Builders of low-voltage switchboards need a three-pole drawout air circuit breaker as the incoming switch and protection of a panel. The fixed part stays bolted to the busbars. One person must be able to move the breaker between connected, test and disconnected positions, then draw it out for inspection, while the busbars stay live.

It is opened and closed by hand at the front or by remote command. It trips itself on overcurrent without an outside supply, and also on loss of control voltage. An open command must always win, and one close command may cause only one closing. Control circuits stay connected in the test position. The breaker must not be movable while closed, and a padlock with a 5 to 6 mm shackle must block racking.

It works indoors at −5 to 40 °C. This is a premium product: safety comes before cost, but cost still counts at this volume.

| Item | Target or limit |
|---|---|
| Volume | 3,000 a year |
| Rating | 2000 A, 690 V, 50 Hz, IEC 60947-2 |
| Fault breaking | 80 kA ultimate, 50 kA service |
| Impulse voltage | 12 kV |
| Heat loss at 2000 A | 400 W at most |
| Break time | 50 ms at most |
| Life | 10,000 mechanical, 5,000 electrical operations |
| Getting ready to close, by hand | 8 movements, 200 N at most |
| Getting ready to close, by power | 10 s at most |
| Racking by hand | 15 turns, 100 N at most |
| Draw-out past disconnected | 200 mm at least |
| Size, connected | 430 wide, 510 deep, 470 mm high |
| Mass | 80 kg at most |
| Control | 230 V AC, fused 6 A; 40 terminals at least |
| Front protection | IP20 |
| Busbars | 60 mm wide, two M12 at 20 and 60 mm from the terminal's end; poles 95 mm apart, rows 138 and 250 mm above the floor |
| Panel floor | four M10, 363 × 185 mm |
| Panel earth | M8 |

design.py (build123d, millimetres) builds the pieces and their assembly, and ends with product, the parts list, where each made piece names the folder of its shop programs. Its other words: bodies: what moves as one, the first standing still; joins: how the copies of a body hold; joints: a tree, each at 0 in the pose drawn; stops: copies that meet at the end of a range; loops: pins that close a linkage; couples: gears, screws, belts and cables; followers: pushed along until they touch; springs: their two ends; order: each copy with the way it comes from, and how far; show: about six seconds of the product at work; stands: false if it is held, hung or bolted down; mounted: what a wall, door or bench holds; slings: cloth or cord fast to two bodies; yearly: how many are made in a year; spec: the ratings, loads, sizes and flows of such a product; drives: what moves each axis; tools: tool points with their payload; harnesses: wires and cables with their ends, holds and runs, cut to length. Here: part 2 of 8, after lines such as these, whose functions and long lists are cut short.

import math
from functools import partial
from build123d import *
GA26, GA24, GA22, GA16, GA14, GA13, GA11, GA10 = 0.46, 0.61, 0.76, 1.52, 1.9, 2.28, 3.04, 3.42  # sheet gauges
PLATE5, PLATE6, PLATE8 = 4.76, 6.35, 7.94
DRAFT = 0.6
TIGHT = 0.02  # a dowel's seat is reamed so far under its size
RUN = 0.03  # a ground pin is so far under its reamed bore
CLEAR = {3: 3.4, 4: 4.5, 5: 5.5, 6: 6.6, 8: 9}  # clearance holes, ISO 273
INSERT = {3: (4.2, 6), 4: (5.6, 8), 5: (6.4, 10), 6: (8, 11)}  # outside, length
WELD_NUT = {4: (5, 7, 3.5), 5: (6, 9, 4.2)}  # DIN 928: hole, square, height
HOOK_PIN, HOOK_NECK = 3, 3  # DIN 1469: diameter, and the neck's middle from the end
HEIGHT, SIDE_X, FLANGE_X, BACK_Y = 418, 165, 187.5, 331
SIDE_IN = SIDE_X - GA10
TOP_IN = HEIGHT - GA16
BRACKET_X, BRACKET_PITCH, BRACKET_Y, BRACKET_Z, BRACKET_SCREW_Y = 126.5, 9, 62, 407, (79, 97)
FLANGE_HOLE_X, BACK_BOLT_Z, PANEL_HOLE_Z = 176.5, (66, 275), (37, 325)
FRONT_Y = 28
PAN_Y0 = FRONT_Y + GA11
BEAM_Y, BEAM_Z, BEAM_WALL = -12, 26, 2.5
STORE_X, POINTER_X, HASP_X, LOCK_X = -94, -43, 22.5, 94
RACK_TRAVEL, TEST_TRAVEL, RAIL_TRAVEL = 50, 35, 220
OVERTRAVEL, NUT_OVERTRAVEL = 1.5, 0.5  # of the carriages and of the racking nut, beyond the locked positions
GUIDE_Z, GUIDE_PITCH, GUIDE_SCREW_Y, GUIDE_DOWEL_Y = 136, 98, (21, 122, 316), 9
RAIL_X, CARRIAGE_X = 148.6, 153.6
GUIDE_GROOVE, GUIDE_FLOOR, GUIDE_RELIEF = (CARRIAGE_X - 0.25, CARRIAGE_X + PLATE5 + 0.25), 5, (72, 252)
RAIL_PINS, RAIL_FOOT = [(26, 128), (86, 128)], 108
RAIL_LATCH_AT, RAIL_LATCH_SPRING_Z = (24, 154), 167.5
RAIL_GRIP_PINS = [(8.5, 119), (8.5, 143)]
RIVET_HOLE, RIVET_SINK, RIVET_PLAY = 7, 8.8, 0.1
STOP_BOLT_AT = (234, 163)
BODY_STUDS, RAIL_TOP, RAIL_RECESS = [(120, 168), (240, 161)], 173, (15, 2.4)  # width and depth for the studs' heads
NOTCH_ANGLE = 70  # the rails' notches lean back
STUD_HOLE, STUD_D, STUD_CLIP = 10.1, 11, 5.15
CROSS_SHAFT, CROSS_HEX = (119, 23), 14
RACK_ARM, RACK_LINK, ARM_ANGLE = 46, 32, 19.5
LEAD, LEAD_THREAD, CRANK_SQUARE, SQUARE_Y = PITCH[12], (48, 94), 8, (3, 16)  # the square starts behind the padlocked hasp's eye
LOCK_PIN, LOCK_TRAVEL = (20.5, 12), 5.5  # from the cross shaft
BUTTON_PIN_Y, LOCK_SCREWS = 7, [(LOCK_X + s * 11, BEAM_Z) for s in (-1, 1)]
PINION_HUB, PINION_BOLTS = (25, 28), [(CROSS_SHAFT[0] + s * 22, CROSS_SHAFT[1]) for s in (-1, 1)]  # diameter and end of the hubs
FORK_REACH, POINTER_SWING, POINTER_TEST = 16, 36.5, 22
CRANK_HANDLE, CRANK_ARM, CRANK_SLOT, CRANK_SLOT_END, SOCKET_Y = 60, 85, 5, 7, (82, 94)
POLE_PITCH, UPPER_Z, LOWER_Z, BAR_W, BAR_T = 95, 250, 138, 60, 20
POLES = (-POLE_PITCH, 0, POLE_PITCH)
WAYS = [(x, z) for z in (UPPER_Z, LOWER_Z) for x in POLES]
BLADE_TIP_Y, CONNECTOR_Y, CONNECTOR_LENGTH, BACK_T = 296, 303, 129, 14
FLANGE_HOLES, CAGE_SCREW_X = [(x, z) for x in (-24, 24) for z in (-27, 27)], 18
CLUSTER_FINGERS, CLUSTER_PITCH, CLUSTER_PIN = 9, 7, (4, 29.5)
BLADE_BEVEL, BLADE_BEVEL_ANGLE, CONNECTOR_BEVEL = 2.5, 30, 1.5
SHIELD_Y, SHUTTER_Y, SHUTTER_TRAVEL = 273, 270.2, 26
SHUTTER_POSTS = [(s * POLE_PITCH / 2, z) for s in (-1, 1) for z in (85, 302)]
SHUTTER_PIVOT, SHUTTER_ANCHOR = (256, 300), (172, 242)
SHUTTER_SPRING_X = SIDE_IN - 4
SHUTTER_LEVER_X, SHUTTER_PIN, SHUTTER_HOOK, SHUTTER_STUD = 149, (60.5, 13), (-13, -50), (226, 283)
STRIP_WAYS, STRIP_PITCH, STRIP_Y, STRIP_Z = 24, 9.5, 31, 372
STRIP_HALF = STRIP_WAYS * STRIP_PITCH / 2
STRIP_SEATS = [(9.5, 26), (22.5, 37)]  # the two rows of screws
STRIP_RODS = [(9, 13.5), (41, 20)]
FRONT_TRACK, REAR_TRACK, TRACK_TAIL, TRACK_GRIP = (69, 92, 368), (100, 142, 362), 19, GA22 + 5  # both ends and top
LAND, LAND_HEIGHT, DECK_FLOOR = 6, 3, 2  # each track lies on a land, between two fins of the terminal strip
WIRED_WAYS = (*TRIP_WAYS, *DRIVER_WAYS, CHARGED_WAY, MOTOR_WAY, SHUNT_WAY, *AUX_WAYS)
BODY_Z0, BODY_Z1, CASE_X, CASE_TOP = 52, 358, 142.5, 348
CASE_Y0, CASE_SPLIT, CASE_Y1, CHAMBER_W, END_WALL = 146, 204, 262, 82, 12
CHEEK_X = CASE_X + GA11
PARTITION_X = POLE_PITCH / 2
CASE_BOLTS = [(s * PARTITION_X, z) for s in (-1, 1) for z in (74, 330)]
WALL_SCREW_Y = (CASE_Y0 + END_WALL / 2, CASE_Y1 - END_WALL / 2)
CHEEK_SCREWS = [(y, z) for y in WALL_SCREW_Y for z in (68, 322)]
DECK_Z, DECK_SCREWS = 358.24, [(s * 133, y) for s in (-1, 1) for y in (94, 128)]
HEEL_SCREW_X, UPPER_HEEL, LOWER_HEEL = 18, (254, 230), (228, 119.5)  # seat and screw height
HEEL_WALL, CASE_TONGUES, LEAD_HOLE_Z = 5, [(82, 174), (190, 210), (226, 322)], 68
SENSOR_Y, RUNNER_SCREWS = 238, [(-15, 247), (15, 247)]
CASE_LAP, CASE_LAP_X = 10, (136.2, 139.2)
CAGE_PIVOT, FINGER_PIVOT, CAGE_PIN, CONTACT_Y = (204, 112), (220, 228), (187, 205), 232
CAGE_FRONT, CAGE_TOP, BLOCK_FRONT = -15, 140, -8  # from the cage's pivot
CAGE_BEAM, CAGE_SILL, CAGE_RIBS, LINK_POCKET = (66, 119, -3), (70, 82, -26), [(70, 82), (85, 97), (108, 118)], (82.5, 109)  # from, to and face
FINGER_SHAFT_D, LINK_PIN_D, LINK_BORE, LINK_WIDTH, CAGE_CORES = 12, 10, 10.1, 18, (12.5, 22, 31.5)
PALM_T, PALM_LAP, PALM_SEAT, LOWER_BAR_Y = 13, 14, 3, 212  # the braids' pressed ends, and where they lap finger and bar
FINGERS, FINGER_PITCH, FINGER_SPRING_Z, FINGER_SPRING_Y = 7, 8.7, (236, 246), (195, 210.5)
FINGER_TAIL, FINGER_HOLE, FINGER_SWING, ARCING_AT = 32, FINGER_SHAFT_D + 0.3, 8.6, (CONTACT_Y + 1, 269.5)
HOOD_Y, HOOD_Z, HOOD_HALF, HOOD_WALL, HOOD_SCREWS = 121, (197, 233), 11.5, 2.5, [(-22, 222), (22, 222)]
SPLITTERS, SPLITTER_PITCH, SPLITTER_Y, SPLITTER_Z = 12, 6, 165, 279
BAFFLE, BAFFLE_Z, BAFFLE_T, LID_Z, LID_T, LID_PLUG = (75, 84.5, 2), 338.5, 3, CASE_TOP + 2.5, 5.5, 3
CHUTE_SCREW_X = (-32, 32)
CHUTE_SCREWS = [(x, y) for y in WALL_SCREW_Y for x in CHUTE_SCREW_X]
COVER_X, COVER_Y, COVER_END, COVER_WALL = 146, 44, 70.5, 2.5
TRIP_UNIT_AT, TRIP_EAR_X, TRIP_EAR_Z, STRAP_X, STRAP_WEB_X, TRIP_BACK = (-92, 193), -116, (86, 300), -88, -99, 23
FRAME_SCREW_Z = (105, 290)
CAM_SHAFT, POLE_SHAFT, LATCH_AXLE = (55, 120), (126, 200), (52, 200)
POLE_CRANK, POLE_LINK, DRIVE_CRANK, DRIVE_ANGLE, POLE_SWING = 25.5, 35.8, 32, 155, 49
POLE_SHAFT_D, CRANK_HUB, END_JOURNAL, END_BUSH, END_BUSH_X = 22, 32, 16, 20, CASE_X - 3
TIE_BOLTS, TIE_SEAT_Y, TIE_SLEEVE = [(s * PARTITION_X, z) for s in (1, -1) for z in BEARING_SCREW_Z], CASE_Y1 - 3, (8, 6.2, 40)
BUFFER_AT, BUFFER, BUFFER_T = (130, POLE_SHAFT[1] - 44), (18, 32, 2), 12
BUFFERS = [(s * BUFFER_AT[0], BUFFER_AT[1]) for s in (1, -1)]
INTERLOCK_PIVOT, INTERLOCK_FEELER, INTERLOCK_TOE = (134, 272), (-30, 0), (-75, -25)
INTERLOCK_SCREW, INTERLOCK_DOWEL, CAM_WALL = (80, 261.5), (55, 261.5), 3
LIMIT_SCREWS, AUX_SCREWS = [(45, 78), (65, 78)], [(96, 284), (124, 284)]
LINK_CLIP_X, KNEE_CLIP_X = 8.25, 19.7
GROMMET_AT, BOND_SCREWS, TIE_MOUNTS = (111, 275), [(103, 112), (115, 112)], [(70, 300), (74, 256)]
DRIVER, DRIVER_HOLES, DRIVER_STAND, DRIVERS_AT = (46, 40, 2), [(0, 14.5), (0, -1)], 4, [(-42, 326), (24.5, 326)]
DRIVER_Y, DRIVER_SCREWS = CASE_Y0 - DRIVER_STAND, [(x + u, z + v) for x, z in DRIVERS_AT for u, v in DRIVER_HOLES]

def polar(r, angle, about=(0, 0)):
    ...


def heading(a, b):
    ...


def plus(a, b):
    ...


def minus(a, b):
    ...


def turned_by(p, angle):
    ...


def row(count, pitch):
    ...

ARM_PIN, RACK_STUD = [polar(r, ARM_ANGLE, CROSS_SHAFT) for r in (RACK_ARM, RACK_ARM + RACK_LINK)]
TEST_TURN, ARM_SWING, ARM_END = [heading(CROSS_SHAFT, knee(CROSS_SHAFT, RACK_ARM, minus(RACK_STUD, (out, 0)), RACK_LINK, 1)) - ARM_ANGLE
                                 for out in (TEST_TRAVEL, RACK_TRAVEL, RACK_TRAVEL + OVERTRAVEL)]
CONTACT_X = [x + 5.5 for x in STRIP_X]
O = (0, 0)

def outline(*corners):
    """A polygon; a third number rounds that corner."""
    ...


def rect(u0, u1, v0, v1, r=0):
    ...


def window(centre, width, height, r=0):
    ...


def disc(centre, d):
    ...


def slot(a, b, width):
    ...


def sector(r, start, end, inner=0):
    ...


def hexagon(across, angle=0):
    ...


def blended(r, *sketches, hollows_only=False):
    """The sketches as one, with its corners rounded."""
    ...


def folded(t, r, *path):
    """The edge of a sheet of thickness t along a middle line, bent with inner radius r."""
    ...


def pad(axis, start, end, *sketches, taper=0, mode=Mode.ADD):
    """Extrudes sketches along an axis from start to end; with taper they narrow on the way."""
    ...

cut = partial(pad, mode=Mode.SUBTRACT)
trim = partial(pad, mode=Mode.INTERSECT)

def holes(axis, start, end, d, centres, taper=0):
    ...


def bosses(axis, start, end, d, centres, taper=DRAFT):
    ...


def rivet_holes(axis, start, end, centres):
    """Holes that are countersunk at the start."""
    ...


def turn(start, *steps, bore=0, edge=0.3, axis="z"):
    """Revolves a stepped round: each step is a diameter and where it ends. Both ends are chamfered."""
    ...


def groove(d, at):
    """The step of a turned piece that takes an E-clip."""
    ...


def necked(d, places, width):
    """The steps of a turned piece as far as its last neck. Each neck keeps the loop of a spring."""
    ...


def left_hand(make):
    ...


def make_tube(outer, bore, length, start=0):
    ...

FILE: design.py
def make_pinion_bearing():  # straddles a hub of the pinion, and is set to the mesh before its bolts are tightened
    with BuildPart() as p:
        pad("x", 0, PLATE5, outline((-31, -9, 4), (31, -9, 4), (31, 9, 6), (14, 24, 10), (-14, 24, 10), (-31, 9, 6)))
        cut("x", 0, PLATE5, slot(O, (0, -20), PINION_HUB[0] + 0.25))
        holes("x", 0, PLATE5, CLEAR[6], [minus(c, CROSS_SHAFT) for c in PINION_BOLTS])
    return p.part


def make_cross_shaft():
    shoulder = CARRIAGE_X + PLATE5 + 0.5
    with BuildPart() as p:
        turn(-SIDE_X - 3, (11.92, -shoulder), (17, STORE_X - 6), (13, STORE_X + 6), (17, shoulder), (11.92, SIDE_X + 3),
             edge=0.8, axis="x")  # the neck clears the stored crank
        trim("x", -SIDE_X - 3, SIDE_X + 3, hexagon(CROSS_HEX))
    return p.part


def make_cross_bush():
    with BuildPart() as p:
        turn(0, (18.04, 7.5), bore=12)
    return p.part


def make_racking_arm():
    pin = minus(ARM_PIN, CROSS_SHAFT)
    with BuildPart() as p:
        pad("x", 0, PLATE5, blended(6, disc(O, 28), slot(O, pin, 21)))
        cut("x", 0, PLATE5, hexagon(CROSS_HEX + 0.15), disc(pin, STUD_HOLE))
    return p.part


def make_racking_link():
    with BuildPart() as p:
        pad("x", 0, PLATE5, slot(O, (RACK_LINK, 0), 19))
        holes("x", 0, PLATE5, STUD_D, [O, (RACK_LINK, 0)])
    return p.part


def make_index_plate():  # a notch each for connected, test and disconnected
    with BuildPart() as p:
        pad("x", 0, PLATE5, blended(1.5, disc(O, 28), sector(26, -55, 48)))
        cut("x", 0, PLATE5, hexagon(CROSS_HEX + 0.15),
            *[slot(turned_by(LOCK_PIN, -a), turned_by(plus(LOCK_PIN, (8, 0)), -a), 4.3) for a in (0, TEST_TURN, ARM_SWING)])
    return p.part


def make_lock_slide():
    y, z = CROSS_SHAFT
    with BuildPart() as p:
        pad("x", -GA11 / 2, GA11 / 2, outline(
            (-16, BEAM_Z - 3), (PAN_Y0, BEAM_Z - 3), (PAN_Y0, 18), (y - 16, z - 18, 20), (y + 16, z - 18, 6),
            (y + 28, z + 5, 6), (y + 28, z + 19, 5), (y - 16, z + 19, 20), (PAN_Y0, 33), (PAN_Y0, BEAM_Z + 3), (-16, BEAM_Z + 3)))
        cut("x", -GA11, GA11, slot((y - LOCK_TRAVEL, z), CROSS_SHAFT, 16.4), disc(plus(CROSS_SHAFT, LOCK_PIN), 4 - TIGHT))
        holes("x", -GA11, GA11, 2 - TIGHT, [(BUTTON_PIN_Y, BEAM_Z)])
    return p.part


def make_lock_guide():  # holds the slide's tongue against the crank's torque
    with BuildPart() as p:
        pad("y", FRONT_Y - GA11, FRONT_Y, window((LOCK_X, BEAM_Z), 36, 18, 3))
        cut("y", FRONT_Y - GA11, FRONT_Y, window((LOCK_X, BEAM_Z), GA11 + 0.4, 6.3))
        holes("y", FRONT_Y - GA11, FRONT_Y, CLEAR[4], LOCK_SCREWS)
    return p.part


def make_lock_button():
    with BuildPart() as p:
        bosses("y", 12, -20, 10.5, [O])
        fillet(p.edges().sort_by(Axis.Y)[0], 1.5)
        cut("y", -16, -13, window(O, GA11 - 0.04, 5.96))
        cut("y", -13, 12, window(O, GA11 + 0.1, 6.1), taper=-DRAFT)
        holes("x", -6, 6, 2, [(BUTTON_PIN_Y, 0)])
    return p.part


def make_pointer_fork():
    way = heading(CROSS_SHAFT, (CROSS_SHAFT[0] - FORK_REACH, BEAM_Z + FORK_REACH * math.tan(math.radians(POINTER_SWING))))
    with BuildPart() as p:
        pad("x", -GA16 / 2, GA16 / 2, disc(O, 24), outline(*[(*turned_by(c, way), 1) for c in ((5, -6), (27, -6), (27, 6), (5, 6))]))
        cut("x", -GA16, GA16, hexagon(CROSS_HEX + 0.15), slot(polar(15, way), polar(30, way), 4.8))
    return p.part


def make_pointer_spindle():  # bright bar, knurled under the pointer
    y, clip = CROSS_SHAFT[0] - FORK_REACH, FRONT_Y - 0.85
    with BuildPart() as p:
        turn(-9, (6, clip), groove(5, clip), (6, y + 4.5), axis="y")
        holes("x", -4, 4, 3 - TIGHT, [(y, 0)])
    return p.part


def make_pointer():
    inside = BEAM_Y + BEAM_WALL + 0.2
    with BuildPart() as p:
        pad("y", inside, inside + 1.5, disc(O, 25))
        pad("y", inside, BEAM_Y, disc(O, 21))
        holes("y", inside + 1.5, BEAM_Y + 2, 17, [O], 2)
        bosses("y", BEAM_Y + 2, 0, 10, [O])
        pad("y", BEAM_Y, BEAM_Y - 4, outline((-10.3, -0.8), (10, -2.2), (10, 2.2), (-10.3, 0.8)), taper=3)
        holes("y", 0, -9, 5.92, [O])
        holes("y", 0, -4, 6.2, [O], DRAFT)
    return p.part


def make_hasp():  # drawn out, its eye covers the lead screw's square; a shackle of 5 to 6 holds it there
    with BuildPart() as p:
        pad("z", -9, 9, folded(GA14, GA14, (HASP_X, BEAM_Y), (HASP_X, 18), (-10, 18)))
        holes("y", 16, 20, 10.6, [O])
        holes("x", HASP_X - 2, HASP_X + 2, 6.5, [(3.2, 0)])
    return p.part


def make_crank_arm():
    with BuildPart() as p:
        pad("z", -PLATE5 / 2, PLATE5 / 2, slot(O, (0, CRANK_ARM), 12.8))
        holes("z", -PLATE5, PLATE5, 4.1, [O, (0, CRANK_ARM)])
    return p.part


def crank_knuckle():
    return slot((0, 1.4), (0, SOCKET_Y[1] + 6), 14.4)


def crank_fork():
    """The end in which the crank's arm is hinged."""
    cut("x", -8, 8, rect(-8, CRANK_SLOT_END, -CRANK_SLOT / 2, CRANK_SLOT / 2))
    cut("z", -8, 8, rect(-9, 9, -8, 1) - crank_knuckle())
    holes("z", -8, 8, 4 - TIGHT, [O])


def make_crank_handle():
    with BuildPart() as p:
        turn(-7, (14, CRANK_HANDLE - 10), (17, CRANK_HANDLE), edge=1, axis="y")
        crank_fork()
    return p.part


def make_crank_socket():  # long enough for the arm to clear the breaker's face when disconnected
    floor, mouth = SOCKET_Y
    with BuildPart() as p:
        turn(-7, (14, mouth), edge=0.5, axis="y")
        crank_fork()
        cut("y", mouth, floor, window(O, CRANK_SQUARE + 0.2, CRANK_SQUARE + 0.2))
        holes("y", floor, floor - 3, CRANK_SQUARE, [O])  # room for the broach's chips
    return p.part


# ---------------------------------------------------------------- cradle: guides and rails
def guide_bar(relieved):
    inner = SIDE_IN - 12
    with BuildPart() as p:
        pad("y", 1, BACK_Y - 8, rect(inner, SIDE_IN, -8, 10))
        cut("y", 0, BACK_Y, rect(*GUIDE_GROOVE, GUIDE_FLOOR, 10))
        if relieved:
            cut("z", -8, 10, rect(inner, CARRIAGE_X + 0.15, *GUIDE_RELIEF))  # lets lug and racking arm pass
        holes("x", inner, SIDE_IN, 6, [(y, 0) for y in GUIDE_SCREW_Y])
        holes("x", inner, SIDE_IN, 6 - TIGHT, [(GUIDE_DOWEL_Y, 0)])
    return p.part


def make_guide_a():
    return guide_bar(relieved=True)


def make_guide_b():
    return left_hand(make_guide_a)


def make_top_guide_a():  # its inner lip lies over the breaker's front stud, and holds it down
    return guide_bar(relieved=False)


def make_top_guide_b():
    return left_hand(make_top_guide_a)


def make_stop_post():  # the nut of the stop bolt: the carriage's slot ends on it
    with BuildPart() as p:
        turn(0, (17, 2.8), (12, 7.7), bore=8, edge=0)
        trim("z", 0, 7.7, hexagon(14))
    return p.part


def make_carriage():
    low, high = GUIDE_Z - GUIDE_PITCH / 2 + GUIDE_FLOOR, GUIDE_Z + GUIDE_PITCH / 2 - GUIDE_FLOOR - 0.3
    with BuildPart() as p:
        pad("x", 0, PLATE5, outline((16, low, 2), (318, low, 2), (318, high, 2), (62, high, 2), (62, 149, 2), (48, 149, 1),
                                    (48, 156), (38, 156), (35, 152), (35, 143, 2), (16, 143, 2)))
        cut("x", 0, PLATE5, slot(plus(STOP_BOLT_AT, (0.15 - OVERTRAVEL, 0)), plus(STOP_BOLT_AT, (RACK_TRAVEL + OVERTRAVEL - 0.15, 0)), 12.3))
        rivet_holes("x", 0, PLATE5, RAIL_PINS)
        rivet_holes("x", PLATE5, 0, RAIL_PINS)
    return p.part


def make_carriage_lug():  # the rail rests on its top, which keeps the blades level with the clusters
    top = RAIL_FOOT - RACK_STUD[1]
    with BuildPart() as p:
        pad("x", 0, PLATE5, outline((-11, -11, 9), (8, -11, 9), (51, 36, 8), (51, top, 4), (-11, top, 4)))
        holes("x", 0, PLATE5, STUD_HOLE, [O])
        holes("x", 0, PLATE5, 10, [(20 + y, top - 10) for y in row(3, 20)])  # for plug welds
    return p.part


def make_stud():
    with BuildPart() as p:
        turn(-4.5, (10, 0), (STUD_D - 0.08, STUD_CLIP), groove(9, STUD_CLIP), (STUD_D - 0.08, 7.6))
    return p.part


def make_body_stud():  # the rail lies between its collar and its head, which ties both rails to the breaker
    inner, outer = RAIL_X - CHEEK_X, RAIL_X + PLATE5 - CHEEK_X
    with BuildPart() as p:
        turn(-3, (10, 0), (13.5, inner - 0.6), (10, outer - RAIL_RECESS[1] + 0.5), (13.5, outer - 0.2), edge=0.5)
    return p.part


def stud_ways():
    """The notches' middle lines. The rear notch is the deeper: its front edge overhangs the stud, and keeps the breaker from tipping."""
    return [(plus(c, (0, 0.1)), polar(20, NOTCH_ANGLE, plus(c, (0, 0.1)))) for c in BODY_STUDS]


def rail_outline():
    edge = outline((13.2, RAIL_FOOT, 2), (318, RAIL_FOOT, 2), (318, RAIL_TOP, 2), (13.2, RAIL_TOP, 2), (13.2, 150), (3.7, 150, 1), (3.7, 112, 1), (13.2, 112))
    return edge - [slot(*way, 10.2) for way in stud_ways()] - slot(RAIL_PINS[0], plus(RAIL_PINS[1], (RAIL_TRAVEL, 0)), 10.2)


def make_right_rail():
    width, depth = RAIL_RECESS
    with BuildPart() as p:
        pad("x", 0, PLATE5, rail_outline())
        cut("x", PLATE5, PLATE5 - depth, *[slot(*way, width) for way in stud_ways()])
        holes("x", 0, PLATE5, STUD_HOLE, [RAIL_LATCH_AT])
        holes("x", 0, PLATE5, 3 - TIGHT, RAIL_GRIP_PINS)
    return p.part


def make_left_rail():
    return left_hand(make_right_rail)


def make_shoulder_rivet(grip):  # its end is spun flush into a countersink
    with BuildPart() as p:
        turn(-grip, (RIVET_HOLE, 0), (9.95, 5.15), (16, 7), edge=0)
        chamfer(p.edges().sort_by(Axis.Z)[-1], 0.5)
        pad("z", -grip, 1 - grip, disc(O, RIVET_SINK), taper=45)
    return p.part


def make_rail_latch():  # the upper guide keeps it down until the carriage is racked out; its spring sits in the notch
    z = RAIL_LATCH_SPRING_Z - RAIL_LATCH_AT[1]
    with BuildPart() as p:
        pad("x", 0, PLATE5, disc(O, 20), outline((-4, 0), (9, 2.1), (24.2, 2.1), (24.2, -4), (29, -4, 1), (35, 3, 2), (35, 10, 4), (27, 25, 2),
                                                 (-4, 25, 3), (-4, z + 3.6, 1), (-2, z + 2.6), (-2, z - 2.6), (-4, z - 3.6)))
        holes("x", 0, PLATE5, STUD_D, [O])
    return p.part


def make_right_rail_grip():
    with BuildPart() as p:
        pad("y", 13, 1, rect(RAIL_X - 2.1, 171, 101, 173, 1.5), taper=DRAFT)
        fillet(p.faces().sort_by(Axis.Y)[0].edges(), 1)
        cut("y", 13, 3.5, rect(RAIL_X - 0.12, RAIL_X + PLATE5 + 0.12, 111.8, 150.2), rect(RAIL_X + 7, 168.5, 103.5, 150.2),
            rect(RAIL_X, 168.5, 152.5, 170.5), rect(RAIL_X, RAIL_X + PLATE5, 103.5, 109.5), taper=DRAFT)
        bosses("y", 3.5, 9.5, 3.2, [(CARRIAGE_X + PLATE5 / 2, RAIL_LATCH_SPRING_Z)], taper=2)  # carries the latch's spring
        holes("x", RAIL_X - 3, RAIL_X + 8, 3, RAIL_GRIP_PINS)
        cut("y", 1, 1.4, *[window((158.75, z), 19, 1.2) for z in (151, 155, 159, 163)])
    return p.part


def make_left_rail_grip():
    return left_hand(make_right_rail_grip)


def make_interlock_cam():  # a hollow for each racking position
    y, z = plus(INTERLOCK_PIVOT, INTERLOCK_FEELER)
    low, high, face, floor = z - 3.1, z - 0.15, SIDE_IN - 12.5, SIDE_IN - CAM_WALL
    test, out = y - TEST_TRAVEL, y - RACK_TRAVEL
    sill, dip, crest = 257.5, low - 2.3, high - 2.3
    cores = ([(out - 5.5, sill), (test + 4, sill), (test + 4, dip), (test - 3, dip), ((out + test) / 2, crest), (out + 3, dip), (out - 5.5, dip - 1)],
             [(test + 18, sill), (y + 3.5, sill), (y + 3.5, dip), (y - 3, dip), (y - 7.5, crest), (test + 6.5, crest), (test + 6, crest - 2),
              (test + 18, crest - 2)])
    with BuildPart() as p:
        pad("x", face, SIDE_IN, outline(
            (out - 8, 255, 2), (y + 6, 255, 2), (y + 6, low), (y - 2, low), (y - 6.5, high), (test + 6.5, high), (test + 2, low),
            (test - 2, low), (test - 6.5, high), (out + 6.5, high), (out + 2, low), (out - 4, low), (out - 8, low - 2)), taper=DRAFT)
        cut("x", face, floor, Pos(*INTERLOCK_SCREW) * hexagon(8.3), *[outline(*[(*c, 0.5) for c in core]) for core in cores], taper=DRAFT)
        holes("x", floor, SIDE_IN, CLEAR[5], [INTERLOCK_SCREW])
        holes("x", floor, SIDE_IN, 5, [INTERLOCK_DOWEL])
    return p.part


# ---------------------------------------------------------------- cradle: back, clusters and shutter
def make_back_moulding():
    rear, floor = BACK_Y + BACK_T, BACK_Y + 6
    half = [(185, 44, 3), (185, 83, 3), (169, 107, 5), (169, 236, 5), (185, 253, 3), (185, 294, 5), (169, 294, 2), (169, 312, 4)]
    with BuildPart() as p:
        pad("y", rear, BACK_Y, outline(*half, *[(-x, z, r) for x, z, r in half[::-1]]), taper=DRAFT)
        cut("y", BACK_Y, floor, rect(-160, 160, 51, 305, 5), taper=2)
        pad("y", floor, SHIELD_Y + 2, *[window(c, 87, 87, 7) for c in WAYS], taper=DRAFT)  # hoods
        pad("y", rear, rear + 20, *[slot((s * PARTITION_X, 98), (s * PARTITION_X, 290), 5) for s in (-1, 1)], taper=1.5)  # phase barriers
        bosses("y", floor, SHIELD_Y + 2, 13.5, SHUTTER_POSTS)
        cut("y", SHIELD_Y + 2, floor - 3, *[window(c, 77, 77, 3) for c in WAYS], taper=DRAFT)
        cut("y", rear, floor - 3, *[window(c, BAR_W + 0.7, BAR_T + 0.7) for c in WAYS], taper=DRAFT)
        holes("y", floor - 3, rear, INSERT[6][0], [plus(way, c) for way in WAYS for c in FLANGE_HOLES], DRAFT)
        holes("y", BACK_Y, rear, CLEAR[8], [(s * FLANGE_HOLE_X, z) for s in (-1, 1) for z in BACK_BOLT_Z], DRAFT)
        holes("y", SHIELD_Y + 2, SHIELD_Y + 14, INSERT[4][0], SHUTTER_POSTS, DRAFT)
    return p.part


def make_connector():  # bar end 60 to DIN 43673
    with BuildPart() as p:
        pad("y", 0, CONNECTOR_LENGTH, window(O, BAR_W, BAR_T))
        chamfer(p.edges().filter_by(Axis.X).group_by(Axis.Y)[0], CONNECTOR_BEVEL)
        holes("z", -BAR_T, BAR_T, 13.5, [(0, CONNECTOR_LENGTH - 20), (0, CONNECTOR_LENGTH - 60)])
        holes("y", 0, 11, 4, [(-CAGE_SCREW_X, 0), (CAGE_SCREW_X, 0)])
    return p.part


def make_connector_flange():  # its screws leave room for a 10 mm bar on both faces of the connector
    with BuildPart() as p:
        pad("y", 0, PLATE6, window(O, 72, 74, 5))
        cut("y", 0, PLATE6, window(O, BAR_W + 0.16, BAR_T + 0.16))
        holes("y", 0, PLATE6, CLEAR[6], FLANGE_HOLES)
    return p.part


def make_cluster_finger():  # bridges blade and connector; its notch rests on the cage when the blade is out
    face = BAR_T / 2
    with BuildPart() as p:
        pad("x", -PLATE6 / 2, PLATE6 / 2, outline(
            (-25, 16, 2), (-19, face, 4), (-14, face, 4), (-10, 12, 3), (-GA16 - 0.9, 12), (-GA16 - 0.9, 15), (0.9, 15), (0.9, 12),
            (11, 12, 3), (15, face, 4), (20, face, 4), (25, 14, 2), (25, 24, 1.5), (-25, 24, 3)))
    return p.part


def make_cluster_cage():
    x = BAR_W / 2 + 1.6 + GA16 / 2
    with BuildPart() as p:
        pad("z", -14, 14, folded(GA16, GA16, (-x, 16), (-x, -GA16 / 2), (x, -GA16 / 2), (x, 16)))
        ear = [(16, 24, 3), (10, 35, 3), (-2, 35, 3), (-2, 22, 2), (3, 18)]
        for s in (-1, 1):
            pad("x", s * x - GA16 / 2, s * x + GA16 / 2, outline(*ear, *[(c[0], -c[1], *c[2:]) for c in ear[::-1]]))
        holes("x", -40, 40, 5 - TIGHT, [CLUSTER_PIN, (CLUSTER_PIN[0], -CLUSTER_PIN[1])])
        holes("y", -GA16, 0, CLEAR[4], [(-CAGE_SCREW_X, 0), (CAGE_SCREW_X, 0)])
    return p.part


def make_cluster_spring():  # a leaf for each finger; its saddle sits under the pin
    half, low = CLUSTER_FINGERS * CLUSTER_PITCH / 2 - 0.2, 24 + GA22 / 2 - CLUSTER_PIN[1]
    wing = [(2.2, -2.5 - GA22 / 2), (6.4, 1.4), (16.5, low), (20, low)]
    with BuildPart() as p:
        pad("x", -half, half, folded(GA22, 3.1, *[(-y, z) for y, z in wing[::-1]], *wing))
        for x in row(CLUSTER_FINGERS - 1, CLUSTER_PITCH):
            holes("x", x - 0.6, x + 0.6, 17, [(s * wing[2][0], low) for s in (-1, 1)])
    return p.part


def make_cluster_shield():
    with BuildPart() as p:
        pad("y", SHIELD_Y, SHIELD_Y + 2, rect(-140, 140, 75, 312, 4))
        cut("y", SHIELD_Y, SHIELD_Y + 2, *[window(c, BAR_W + 4, BAR_T + 3, 2) for c in WAYS])
        holes("y", SHIELD_Y, SHIELD_Y + 2, CLEAR[4], SHUTTER_POSTS)
    return p.part


def make_shutter():
    back, z = SHUTTER_Y + 2.5, SHUTTER_PIVOT[1] + SHUTTER_PIN[1]
    with BuildPart() as p:
        pad("y", back, SHUTTER_Y, rect(-146, 146, 75, 338, 4))
        pad("y", back, 324, *[window((s * 144.2, z), 3.6, 22) for s in (-1, 1)], taper=DRAFT)
        cut("y", 324, 310, *[window((s * 144.2, z), 8, 5.4) for s in (-1, 1)], taper=DRAFT)
        cut("y", back, SHUTTER_Y, *[window(c, BAR_W + 4, BAR_T + 7, 1.5) for c in WAYS],
            *[slot(plus(c, (0, -3)), plus(c, (0, SHUTTER_TRAVEL - 0.15)), 8.3) for c in SHUTTER_POSTS])
    return p.part


def make_shutter_bush():
    with BuildPart() as p:
        turn(0, (8, 3.1), (13, 4.6), bore=4.3, edge=0.2)
    return p.part


def make_shutter_lever():  # past the test position the breaker's stud pushes the toe back, then rides on top of it
    y, z = minus(SHUTTER_STUD, SHUTTER_PIVOT)
    toe = (y - 24, z - 3)
    with BuildPart() as p:
        pad("x", 0, GA11, blended(2, disc(O, 26), slot(O, SHUTTER_PIN, 14),
                                  outline((-8, 0), (y + 12, z - 3, 6), (*toe, 1), (*polar(28, 284, toe), 4), (-6, -58, 5), (16, -24, 10), (16, 2))))
        cut("x", 0, GA11, disc(O, 13), disc(SHUTTER_PIN, 5 - TIGHT), disc(SHUTTER_HOOK, HOOK_PIN))
    return p.part


def make_lever_post():
    with BuildPart() as p:
        turn(0, (12.9, SIDE_IN - SHUTTER_LEVER_X + 0.15), (18, SIDE_IN - SHUTTER_LEVER_X + 2), bore=8)
    return p.part


def make_lever_sleeve():
    return make_tube(17, 13, SIDE_IN - SHUTTER_LEVER_X - GA11 - 0.14)


def make_spring_post():
    with BuildPart() as p:
        turn(0, *necked(10, [SIDE_IN - SHUTTER_SPRING_X], 1.5), (10, 8.2), bore=6)
    return p.part


# ---------------------------------------------------------------- cradle: control terminals
# The walls go on as fins, 3 below and 4 behind the contact fingers, and keep hands off them when the breaker is out
MODULE_FIN = [(54, 14, 2), (84, 4, 2), (84, -13, 2), (68, -13, 1), (65.5, -7, 1), (16, -7, 2), (7, 0)]
MODULE_EDGE = [O, (0, 22), (3, 23), (3, 33, 2), (17, 33), (17, 44, 2), (35, 44), (35, 40), (54, 40, 2), *MODULE_FIN]


def make_terminal_module():
    (_, low), (_, high) = STRIP_SEATS
    under = GA24 / 2

    def nut_pocket(u, v):
        half = [(2.8, -under), (2.8, -3), (1.7, -3), (1.7, -7)]
        return [(u + a, v + b) for a, b in half] + [(u - a, v + b) for a, b in half[::-1]]

    with BuildPart() as p:
        pad("x", 0, 1.5, outline(*MODULE_EDGE))
        pad("x", 1.5, STRIP_PITCH,
            rect(0, 2.9, 0, 22),
            outline((4.1, 7.4, 2.1), (7, 5.7), (13.5, 9.6), (13.5, 19), (17.5, 23), (17.5, 27.5), (27.5, 27.5), (27.5, 34.4), (46.2, 34.4), (46.2, 8), (48.4, 8),
                    (48.4, high - under, 2.4), *nut_pocket(*STRIP_SEATS[1]), (15.3, high - under), (15.3, low - under),
                    *nut_pocket(*STRIP_SEATS[0]), (4.1, low - under, 2.4)),
            outline((28, high + 0.5), (49.6, high + 0.5), (49.6, 9), (52, 9), (52, 39.6), (30, 39.6), (30, 42), (35, 42), (35, 44), (28, 44)),
            disc(STRIP_RODS[1], 7), taper=DRAFT)
        holes("x", STRIP_PITCH, 0, 3.3, STRIP_RODS, DRAFT)
    return p.part


def terminal_finger(seat, track, *lead):
    """A pad between the terminal's screw and nut, and a narrower leaf that bears on the breaker's track."""
    u, v = track[0] + 3.5 - STRIP_Y, track[2] + GA24 / 2 - STRIP_Z
    with BuildPart() as p:
        pad("x", -3.5, 3.5, folded(GA24, 2.3, *lead, (u - 1.6, v), (u + 1.6, v), (u + 7, v + 4)))
        cut("z", v - 1, 12, *[rect(s * 2.75, s * 4, 0, u + 8) for s in (-1, 1)])
        holes("z", seat[1] - 1, seat[1] + 1, 3.2, [(0, seat[0])])
    return p.part


def make_front_finger():  # a foot each for test and connected, so that a live track never shows in front of the strip
    v, u, sole = STRIP_SEATS[0][1], FRONT_TRACK[1] - TEST_TRAVEL - 3.5 - STRIP_Y, FRONT_TRACK[2] + GA24 / 2 - STRIP_Z
    return terminal_finger(STRIP_SEATS[0], FRONT_TRACK, (14.5, v), (3.7, v), (3.7, 6.9), (u - 1.6, sole), (u + 1.6, sole), (u + 9.5, sole + 2))


def make_rear_finger():
    v = STRIP_SEATS[1][1]
    return terminal_finger(STRIP_SEATS[1], REAR_TRACK, (17.5, v), (49.2, v), (49.2, 6), (62, 1.5))


def make_right_end_block():
    face, z = BRACKET_Y - STRIP_Y, BRACKET_Z - STRIP_Z
    x = BRACKET_X - BRACKET_PITCH / 2 - STRIP_HALF
    with BuildPart() as p:
        pad("x", 0, 2, outline(*MODULE_EDGE))
        pad("x", 2, 13, outline((13, -10), (face, -10), (face, 43), (face - 4, 43), (face - 4, 21), (13, 21)), taper=DRAFT)
        cut("x", 0, 9.5, rect(18, 24.5, 8, 21.5) + rect(15.5, face - 2.5, 8, 18.5), taper=DRAFT)
        cut("x", 13, 4, rect(15.5, face - 2.5, -7.5, 5.5, 1), taper=1)
        cut("y", face - 5, face + 1, slot((x, z), (x + 10, z), CLEAR[5]))
        holes("x", 0, 2, 3.3, STRIP_RODS)
    return p.part


def make_left_end_block():
    return left_hand(make_right_end_block)


def make_strip_bracket():
    y, z = BRACKET_Y + GA13 / 2, TOP_IN - GA13 / 2
    with BuildPart() as p:
        pad("x", -10.3, 10.3, folded(GA13, 1.5, (y, 397), (y, z), (105, z)))
        holes("y", BRACKET_Y, BRACKET_Y + GA13, WELD_NUT[5][0], [(x, BRACKET_Z) for x in row(2, BRACKET_PITCH)])
        holes("z", TOP_IN - GA13, TOP_IN, WELD_NUT[4][0], [(x, v) for x in row(2, BRACKET_PITCH) for v in BRACKET_SCREW_Y])
    return p.part


def make_contact_deck():  # it clears the end blocks' legs by 2.5, and the pointed ends of its lands centre it between the fins
    xs, rear, step, half = [CONTACT_X[k] for k in WIRED_WAYS], CASE_Y0 - 0.5, FRONT_TRACK[1] + 3, STRIP_HALF - 0.5
    platform = FRONT_TRACK[2] - GA22 - LAND_HEIGHT
    with BuildPart() as p:
        pad("z", DECK_Z, DECK_Z + 3, rect(-CASE_X, CASE_X, COVER_END, rear, 2))
        cut("z", DECK_Z + 3, DECK_Z, rect(-half - 5, half + 5, step, rear + 1), taper=1)
        pad("z", DECK_Z, DECK_Z - DECK_FLOOR, rect(-half - 8, half + 8, step - 2, rear))
        pad("z", DECK_Z, platform, rect(-half, half, 47, step, 1), taper=1)
        cut("z", DECK_Z, platform - DECK_FLOOR, rect(2 - half, half - 2, 49.5, 91), taper=1)
        for (y0, y1, z), start, edge in ((FRONT_TRACK, 48, step - 0.2), (REAR_TRACK, REAR_TRACK[0] - 3, rear - 0.2)):
            top, floor = z - GA22, z - GA22 - LAND_HEIGHT
            side = [(LAND / 2, start), (LAND / 2, y1), (1.2, edge)]
            land = outline(*side, *[(-x, y) for x, y in side[::-1]])
            pad("z", floor, top, *[Pos(x, 0) * land for x in CONTACT_X], taper=1)
            cut("x", -STRIP_HALF, STRIP_HALF, outline((y1 + 0.5, top), (edge, top - 1.8), (edge, z), (y1 + 0.5, z)))  # leads the fingers on to the tracks
            slots = [(x, y) for x in xs for y in (y0 + 0.7, y1 - 0.7)]
            cut("z", top, floor, *[window(c, LAND + 1, 1.5) for c in slots])
            cut("z", floor, DECK_Z - DECK_FLOOR, *[window(c, 4.76, 1.5) for c in slots])
        cut("z", DECK_Z, platform - DECK_FLOOR, *[window((x, FRONT_TRACK[1] - 0.7), 5.8, 2.5) for x in xs], taper=1)
        holes("z", DECK_Z, DECK_Z + 3, CLEAR[4], DECK_SCREWS)
    return p.part


def contact_track(front, rear, top):
    """Its tail is a 4.8 tab to IEC 61210, with two barbs that catch under the deck."""
    t, barb = GA22 / 2, top - TRACK_GRIP - 0.05
    with BuildPart() as p:
        pad("x", -2.4, 2.4, folded(GA22, 0.65, (front + t, top - 5.5), (front + t, top - t), (rear - t, top - t), (rear - t, top - TRACK_TAIL)))
        pad("y", rear - GA22, rear, outline((-2.7, barb), (2.7, barb), (2.4, barb - 1.5), (-2.4, barb - 1.5)))
    return p.part


def make_front_track():
    return contact_track(*FRONT_TRACK)


def make_rear_track():
    return contact_track(*REAR_TRACK)


# ---------------------------------------------------------------- breaker: case and poles
def chambers(z0, z1):
    return [rect(x - CHAMBER_W / 2, x + CHAMBER_W / 2, z0, z1, 3) for x in POLES]


def tongues(width):
    """Ribs along the partitions, which locate the halves and close the joint between the poles."""
    return [slot((s * PARTITION_X, z0 + 2), (s * PARTITION_X, z1 - 2), width) for s in (-1, 1) for z0, z1 in CASE_TONGUES]


def laps(play, top):
    """Lips inside the outer walls: they lengthen the way through the joint, from the poles to the earthed cheeks, to 20."""
    inner, outer = CASE_LAP_X
    return [rect(s * (inner - 3 * play), s * (outer + play), 66 - play, top) for s in (-1, 1)]


def case_half(face, wall_y):
    """What both halves share: the shell, the seats of the chutes, the cored foot and the holes for inserts."""
    inside = face + math.copysign(END_WALL, CASE_SPLIT - face)
    pad("y", CASE_SPLIT, face, rect(-CASE_X, CASE_X, BODY_Z0, CASE_TOP, 2), taper=DRAFT)
    cut("y", CASE_SPLIT, inside, *chambers(200, CASE_TOP + 10), *chambers(60, 88), taper=DRAFT)
    holes("z", CASE_TOP, CASE_TOP - 11, INSERT[4][0], [(x + u, wall_y) for x in POLES for u in CHUTE_SCREW_X], DRAFT)
    holes("y", CASE_SPLIT, face, TIE_SLEEVE[0] + 0.5, TIE_BOLTS, DRAFT)
    for s in (-1, 1):
        holes("x", s * CASE_X, s * (CASE_X - 12), INSERT[5][0], [c for c in CHEEK_SCREWS if c[0] == wall_y], DRAFT)

def make_front_case():
    (sill, roof), floor, narrow, wide = HOOD_Z, POLE_SHAFT[1] - CRANK_HUB / 2 - 0.6, 9, HOOD_HALF + HOOD_WALL
    hood_screws = [(x + u, z) for x in POLES for u, z in HOOD_SCREWS]
    trough = [(narrow, floor), (narrow, sill), (wide, sill), (wide, floor - 3, 2)]
    ledge = sill - 1.5  # clears the head and the clip of the link's pin
    opening = [(narrow, floor), (narrow, ledge), (HOOD_HALF, ledge), (HOOD_HALF, roof, 2), (-HOOD_HALF, roof, 2), (-HOOD_HALF, sill + 18),
               (-32, sill + 18, 3), (-32, sill, 3), (-HOOD_HALF, sill), (-HOOD_HALF, ledge), (-narrow, ledge),
               (-narrow, floor)]  # the link's pin goes in through the wing
    with BuildPart() as p:
        case_half(CASE_Y0, WALL_SCREW_Y[0])
        cut("y", CASE_SPLIT, CASE_Y0 + 8, *chambers(96, 268), taper=DRAFT)
        pad("y", CASE_SPLIT, CASE_SPLIT + 5, *tongues(4), taper=2)
        pad("y", CASE_SPLIT, CASE_SPLIT + CASE_LAP, *laps(0, CASE_TOP - 2), taper=DRAFT)
        bosses("y", CASE_Y0 + 8, CASE_Y0 + END_WALL, 12, TIE_MOUNTS[1:] + hood_screws, 2)  # keep the inserts out of the poles' chambers
        # a trough under each pair of cranks, which its hood shuts
        pad("y", CASE_Y0, HOOD_Y, *[Pos(x, 0) * outline(*trough, *[(-c[0], *c[1:]) for c in trough[::-1]]) for x in POLES], taper=DRAFT)
        cut("x", -CASE_X, CASE_X, slot(POLE_SHAFT, plus(POLE_SHAFT, (-20, -0.5)), POLE_SHAFT_D + 0.8))
        pad("y", CASE_Y0, CASE_Y0 - 3, *[window((x, z + v), BUFFER[0], 3, 1) for x, z in BUFFERS for v in row(2, BUFFER[1] + 3.4)], taper=2)  # keep the buffers
        bosses("y", CASE_Y0, DRIVER_Y, 9, DRIVER_SCREWS, 2)
        pad("y", CASE_Y0, DRIVER_Y, *[window((x + u, z), 2.4, DRIVER[1] - 4, 1) for x, z in DRIVERS_AT for u in row(2, DRIVER[0] - 2)], taper=2)
        holes("y", DRIVER_Y, DRIVER_Y + 7, INSERT[3][0], DRIVER_SCREWS, DRAFT)
        holes("y", CASE_Y0, CASE_Y0 + END_WALL, 12, [(x, LEAD_HOLE_Z) for x in POLES], 1)  # for the sensors' leads
        cut("y", CASE_Y0, CASE_Y0 + 8, *[Pos(x, 0) * outline(*opening) for x in POLES], taper=-1)
        holes("y", CASE_Y0, CASE_Y0 + 14, INSERT[6][0], [(s * PARTITION_X, z) for s in (-1, 1) for z in FRAME_SCREW_Z], DRAFT)
        holes("y", CASE_Y0, CASE_Y0 + 9, INSERT[4][0], [*AUX_SCREWS, *TIE_MOUNTS, *hood_screws, *[(STRAP_X, z) for z in TRIP_EAR_Z]], DRAFT)
        holes("y", CASE_SPLIT, CASE_SPLIT - 13, INSERT[6][0], CASE_BOLTS, DRAFT)
    return p.part


def make_crank_hood():  # keeps the arc's gas out of the mechanism
    (sill, roof), (y, z), w, wide = HOOD_Z, POLE_SHAFT, HOOD_WALL, HOOD_HALF + HOOD_WALL
    r = POLE_SHAFT_D / 2
    with BuildPart() as p:
        pad("y", CASE_Y0, CASE_Y0 - w, rect(-35, 35, sill - 4, roof + w, 2) - rect(-wide - 0.2, wide + 0.2, sill - 5, sill), taper=DRAFT)
        pad("y", CASE_Y0, HOOD_Y, outline((-wide, sill), (wide, sill), (wide, roof + w, 4), (-wide, roof + w, 4)), taper=DRAFT)
        cut("y", CASE_Y0, HOOD_Y + w, rect(-HOOD_HALF, HOOD_HALF, sill - 5, roof, 2), taper=DRAFT)
        cut("x", -wide, wide, outline((y - r, sill), (y + r + 0.4, sill), (y + r + 0.4, z + r + 0.3, r + 0.2), (y - r, z + r + 0.7)))
        cut("y", HOOD_Y, HOOD_Y + w, rect(-8.7, 8.7, sill, z + CRANK_HUB / 2 + 0.4), taper=1)
        holes("y", CASE_Y0, CASE_Y0 - w, CLEAR[4], HOOD_SCREWS)
    return p.part


def make_rear_case():
    collar, ledge = CASE_Y1 + 3, LOWER_Z - 24
    with BuildPart() as p:
        case_half(CASE_Y1, WALL_SCREW_Y[1])
        pad("y", CASE_Y1, collar, *[rect(x - 36, x + 36, 219, 266, 4) for x in POLES], taper=2)
        cut("y", CASE_SPLIT, UPPER_HEEL[0], *chambers(168, 268), taper=DRAFT)
        cut("y", CASE_SPLIT, LOWER_HEEL[0], *chambers(96, 200), taper=DRAFT)
        for x in POLES:  # room for the braids
            cut("x", x - 33, x + 33, outline((LOWER_HEEL[0], 163), (LOWER_HEEL[0] + 7, 170), (LOWER_HEEL[0], 170)))
        cut("y", CASE_SPLIT, CASE_SPLIT + 5.4, *tongues(4.3), taper=2)
        cut("y", CASE_SPLIT, CASE_SPLIT + CASE_LAP + 0.4, *laps(0.2, CASE_TOP + 2), taper=DRAFT)
        cut("y", CASE_Y1, CASE_Y1 - 5, *[window((x + s * 19, 303), 24, 58, 3) for x in POLES for s in (-1, 1)], taper=2)
        # the sensors' pockets, the ledges that they sit on, and the way for their leads into the foot
        cut("y", CASE_Y1, SENSOR_Y, *chambers(96, LOWER_Z + 24), taper=DRAFT)
        pad("y", SENSOR_Y, CASE_Y1, *[rect(x + s * 30 - 2, x + s * 30 + 2, 94, ledge) for x in POLES for s in (-1, 1)], taper=DRAFT)
        cut("y", CASE_Y1, CASE_Y1 - END_WALL, *[rect(x - 7, x + 7, 76, 100, 2) for x in POLES], taper=1)
        for bar, (y, z), back in ((UPPER_Z, UPPER_HEEL, collar), (LOWER_Z, LOWER_HEEL, SENSOR_Y)):
            screws = [(x + s * HEEL_SCREW_X, z) for x in POLES for s in (-1, 1)]
            cut("y", y, back, *[window((x, bar), BAR_W + 0.6, BAR_T + 0.6) for x in POLES], taper=DRAFT)
            holes("y", y, y + HEEL_WALL, CLEAR[6], screws, DRAFT)
            holes("y", back, y + HEEL_WALL, 12.6, screws, DRAFT)
        holes("y", CASE_SPLIT, CASE_Y1, 7.6, CASE_BOLTS, DRAFT)
        holes("y", CASE_Y1, CASE_Y1 - 7, 12.6, CASE_BOLTS, DRAFT)
        holes("y", CASE_Y1, TIE_SEAT_Y, 18.6, TIE_BOLTS, DRAFT)
        holes("y", CASE_Y1, CASE_Y1 - 10, INSERT[4][0], [(s * PARTITION_X, LOWER_Z) for s in (-1, 1)], DRAFT)
    return p.part


def blade(front):
    half, root = BAR_T / 2, BLADE_TIP_Y - BLADE_BEVEL / math.tan(math.radians(BLADE_BEVEL_ANGLE))
    pad("x", -BAR_W / 2, BAR_W / 2, outline((front, -half), (root, -half), (BLADE_TIP_Y, BLADE_BEVEL - half),
                                            (BLADE_TIP_Y, half - BLADE_BEVEL), (root, half), (front, half)))


def make_upper_terminal():
    with BuildPart() as p:
        blade(CONTACT_Y + 3)
        holes("z", BAR_T / 2, 0, 4, RUNNER_SCREWS)
    return p.part


def make_lower_terminal():
    with BuildPart() as p:
        blade(LOWER_BAR_Y)
    return p.part


def make_terminal_heel():
    with BuildPart() as p:
        pad("y", 0, -16, window(O, BAR_W, BAR_T))
        holes("y", 0, -16, 6, [(-HEEL_SCREW_X, 0), (HEEL_SCREW_X, 0)])
    return p.part


def make_pivot_block():
    seat, screw = minus(LOWER_HEEL, CAGE_PIVOT)
    with BuildPart() as p:
        pad("x", -BAR_W / 2, BAR_W / 2, rect(BLOCK_FRONT, seat, -9, LOWER_Z - BAR_T / 2 - CAGE_PIVOT[1]))
        holes("x", -BAR_W, BAR_W, 8 - TIGHT, [O])
        holes("y", seat, seat - 15.5, 6, [(-HEEL_SCREW_X, screw), (HEEL_SCREW_X, screw)])
    return p.part


def contact_tip(width, height):
    with BuildPart() as p:
        pad("y", 0, 3, window(O, width, height, 0.5))
    return p.part


def make_fixed_pad():
    return contact_tip(BAR_W, 14)


def make_main_tip():
    return contact_tip(7.5, 10)


def make_arcing_tip():
    return contact_tip(7.5, 7)


def make_arcing_pad():
    return contact_tip(20, 11)


def make_arc_runner():
    y, z = ARCING_AT[0] + 3 + GA13 / 2, GA13 / 2
    with BuildPart() as p:
        pad("x", -29, 29, folded(GA13, 1.5, (253, z), (y, z), (y, 20), (242, 66)))
        trim("y", 225, 255, outline((-29, -1), (29, -1), (29, 24), (10, 70), (-10, 70), (-29, 24)))
        holes("z", 0, GA13, CLEAR[4], RUNNER_SCREWS)
    return p.part


def finger(*head):
    """The tail is longer than the arm of the main tip, so that a fault current's force on finger and braid presses the contact shut."""
    with BuildPart() as p:
        pad("x", -PLATE8 / 2, PLATE8 / 2, outline(
            (-9, -FINGER_TAIL), (PALM_SEAT, -FINGER_TAIL), (PALM_SEAT, PALM_LAP + 2 - FINGER_TAIL, 3), (15, -7, 8), (15, 5, 8), (9, 11, 6), *head))
        holes("x", -PLATE8, PLATE8, FINGER_HOLE, [O])
    return p.part


def make_contact_finger():
    return finger((9, 28, 2), (-9, 28, 4))


def make_arcing_finger():  # longer, so that it parts last; its horn leads the arc to the front splitters
    return finger((9, 28), (7, 32, 3), (10, 36), (10, 46), (-14, 60, 2), (-18, 55, 2), (-4, 41, 6), (-9, 27, 12))


def cage_moulding():
    front, top, seat, (foot, head, back) = CAGE_FRONT, CAGE_TOP, FINGER_SPRING_Y[0] - CAGE_PIVOT[0], CAGE_BEAM
    pin, shaft, fork = minus(CAGE_PIN, CAGE_PIVOT), minus(FINGER_PIVOT, CAGE_PIVOT), PLATE6 / 2 + 0.3
    tail, nose, (low, high, face) = plus(shaft, turned_by((-9, -FINGER_TAIL), -FINGER_SWING)), pin[0] - 8.5, CAGE_SILL
    with BuildPart() as p:
        pad("y", front, 30, *[window((s * 34.7, 62), 9, 164) for s in (-1, 1)], taper=DRAFT)
        pad("y", front, seat, rect(-33, 33, 12, top + 2), taper=DRAFT)
        # a ribbed beam carries the link's thrust to the walls; its back stops the fingers' tails when open
        pad("y", front, back, rect(-33, 33, foot, head), taper=DRAFT)
        pad("y", front, tail[0], *[rect(-33, 33, *rib) for rib in CAGE_RIBS], taper=DRAFT)
        pad("y", front, face, rect(-39.2, 39.2, low, pin[1] + 11) - rect(-fork, fork, *LINK_POCKET), taper=DRAFT)
        trim("x", -40, 40, outline((front, -10), (9, -9, 7), (18, 50, 30), (*plus(shaft, (13, -24)), 20), (*plus(shaft, (13, 10)), 10), (0, top - 1, 4),
                                   (front + 2, top), (front, top - 12), (front, pin[1] + 10), (nose, pin[1] + 7, 7), (face, high, 3), (face, low - 1), (front, low - 1)))
        cut("y", front, pin[0] + LINK_WIDTH / 2 + 0.6, rect(-fork, fork, *LINK_POCKET), taper=DRAFT)
        cut("y", face, back - 5, *[rect(s * x - 1.4, s * x + 1.4, *LINK_POCKET) for x in CAGE_CORES for s in (-1, 1)], taper=DRAFT)
        bosses("y", seat, seat + 3, 4.3, [(x, z - CAGE_PIVOT[1]) for x in row(FINGERS, FINGER_PITCH) for z in FINGER_SPRING_Z], taper=3)
    return p.part


def make_contact_cage():  # bears a link thrust of 16 kN at 176 kA peak
    moulding = cage_moulding()
    with BuildPart() as p:
        add(moulding)
        cut("x", -40, 40, disc(O, 8.1), disc(minus(CAGE_PIN, CAGE_PIVOT), LINK_PIN_D - TIGHT), disc(minus(FINGER_PIVOT, CAGE_PIVOT), FINGER_SHAFT_D - TIGHT))
    return p.part


def make_spring_shield():  # keeps current and heat out of the contact springs
    with BuildPart() as p:
        pad("y", 0, 0.5, rect(-3.75, 3.75, 3, 23))
    return p.part


def make_braid():  # one for each finger: 18 layers of flat woven band; its pressed palms lap the finger's tail and the bar's end
    top, low, flare, half = -FINGER_TAIL, LOWER_Z + BAR_T / 2 - FINGER_PIVOT[1], 3, PALM_T / 2
    head, foot = PALM_SEAT + half, LOWER_BAR_Y - FINGER_PIVOT[0] - half
    layer = folded(0.6, 8, (head - 0.1, top - flare + 0.3), (head + 3, top - flare - 10), (foot - 0.1, low + flare - 0.3))
    with BuildPart() as p:
        with BuildSketch(Plane.YZ):
            for y, z, s in ((head, top, -1), (foot, low, 1)):
                side = [(half, -PALM_LAP), (half, 0), (9, flare - 1), (9, flare)]
                add(outline(*[(y + u, z + s * v) for u, v in side], *[(y - u, z + s * v) for u, v in side[::-1]]))
            with GridLocations(1, 0, 18, 1):
                add(layer)
        extrude(amount=3.9, both=True)
    return p.part


def link(length, width, t, pin=8):
    with BuildPart() as p:
        pad("x", -t / 2, t / 2, slot(O, (length, 0), width))
        holes("x", -t, t, pin, [O, (length, 0)])
    return p.part


def make_pole_link():
    return link(POLE_LINK, LINK_WIDTH, PLATE6, LINK_BORE)


def clipped_pin(d, clip):
    with BuildPart() as p:
        turn(-9.8, (d + 3.5, -8.2), (d - RUN, LINK_CLIP_X), groove(clip, LINK_CLIP_X), (d - RUN, 10.8))
    return p.part


def make_link_pin():
    return clipped_pin(LINK_PIN_D, 7)


def make_latch_pin():
    return clipped_pin(8, 6)


def make_current_sensor():
    with BuildPart() as p:
        pad("y", 0, CASE_Y1 - SENSOR_Y, window(O, 81, 47, 4))
        cut("y", 0, CASE_Y1 - SENSOR_Y, window(O, BAR_W + 1, BAR_T + 1))
    return p.part


def make_sensor_cover():
    with BuildPart() as p:
        pad("y", 0, 1.5, blended(3, rect(-140, 140, -46, 30), *[rect(x - 13, x + 13, -66, 0) for x in POLES]))
        cut("y", 0, 1.5, *[window((x, 0), BAR_W + 2, BAR_T + 2, 2) for x in POLES])
        holes("y", 0, 1.5, CLEAR[4], [(-PARTITION_X, 0), (PARTITION_X, 0)])
    return p.part


SPLITTER_ROW = [SPLITTER_Y + k * SPLITTER_PITCH for k in range(SPLITTERS)]


def make_chute_jacket():
    top, y0, y1 = LID_Z, CASE_Y0 + END_WALL + 0.3, CASE_Y1 - END_WALL - 0.3
    with BuildPart() as p:
        pad("z", top, CASE_TOP, rect(-44, 44, CASE_Y0, CASE_Y1, 3), taper=1)
        pad("z", CASE_TOP, 272, rect(-40.2, 40.2, y0, y1, 2), taper=DRAFT)
        cut("z", top, 272, rect(-33.5, 33.5, y0 + 3, y1 - 3, 1.5), taper=DRAFT)
        cut("z", top, SPLITTER_Z, *[window((0, y), 74.8, GA14 + 1.7) for y in SPLITTER_ROW], taper=DRAFT)
        cut("z", top, BAFFLE_Z, rect(-37.8, 37.8, y0 + 3, y1 - 3, 1.5), taper=DRAFT)
        holes("z", top, CASE_TOP, CLEAR[4], CHUTE_SCREWS)
    return p.part


def make_splitter():
    high = BAFFLE_Z - 0.2 - SPLITTER_Z
    with BuildPart() as p:
        pad("y", -GA14 / 2, GA14 / 2, outline((-36.5, 0, 1), (-29, 0, 1), (-2, 28, 2), (-2, 40, 1.5), (2, 40, 1.5), (2, 28, 2), (29, 0, 1),
                                              (36.5, 0, 1), (36.5, high, 1), (-36.5, high, 1)))
    return p.part


def make_chute_baffle():  # holds the splitters down and the mesh off them
    with BuildPart() as p:
        pad("z", 0, BAFFLE_T, window((0, CASE_SPLIT), *BAFFLE), taper=1)
        cut("z", BAFFLE_T, 0, *[window((x, y + SPLITTER_PITCH / 2), 28, 3) for x in (-16, 16) for y in SPLITTER_ROW], taper=1)
    return p.part


def make_chute_mesh():  # cools and de-ionises the gas
    with BuildPart() as p:
        pad("z", BAFFLE_T, LID_Z - LID_PLUG - BAFFLE_Z, window((0, CASE_SPLIT), *BAFFLE))
    return p.part
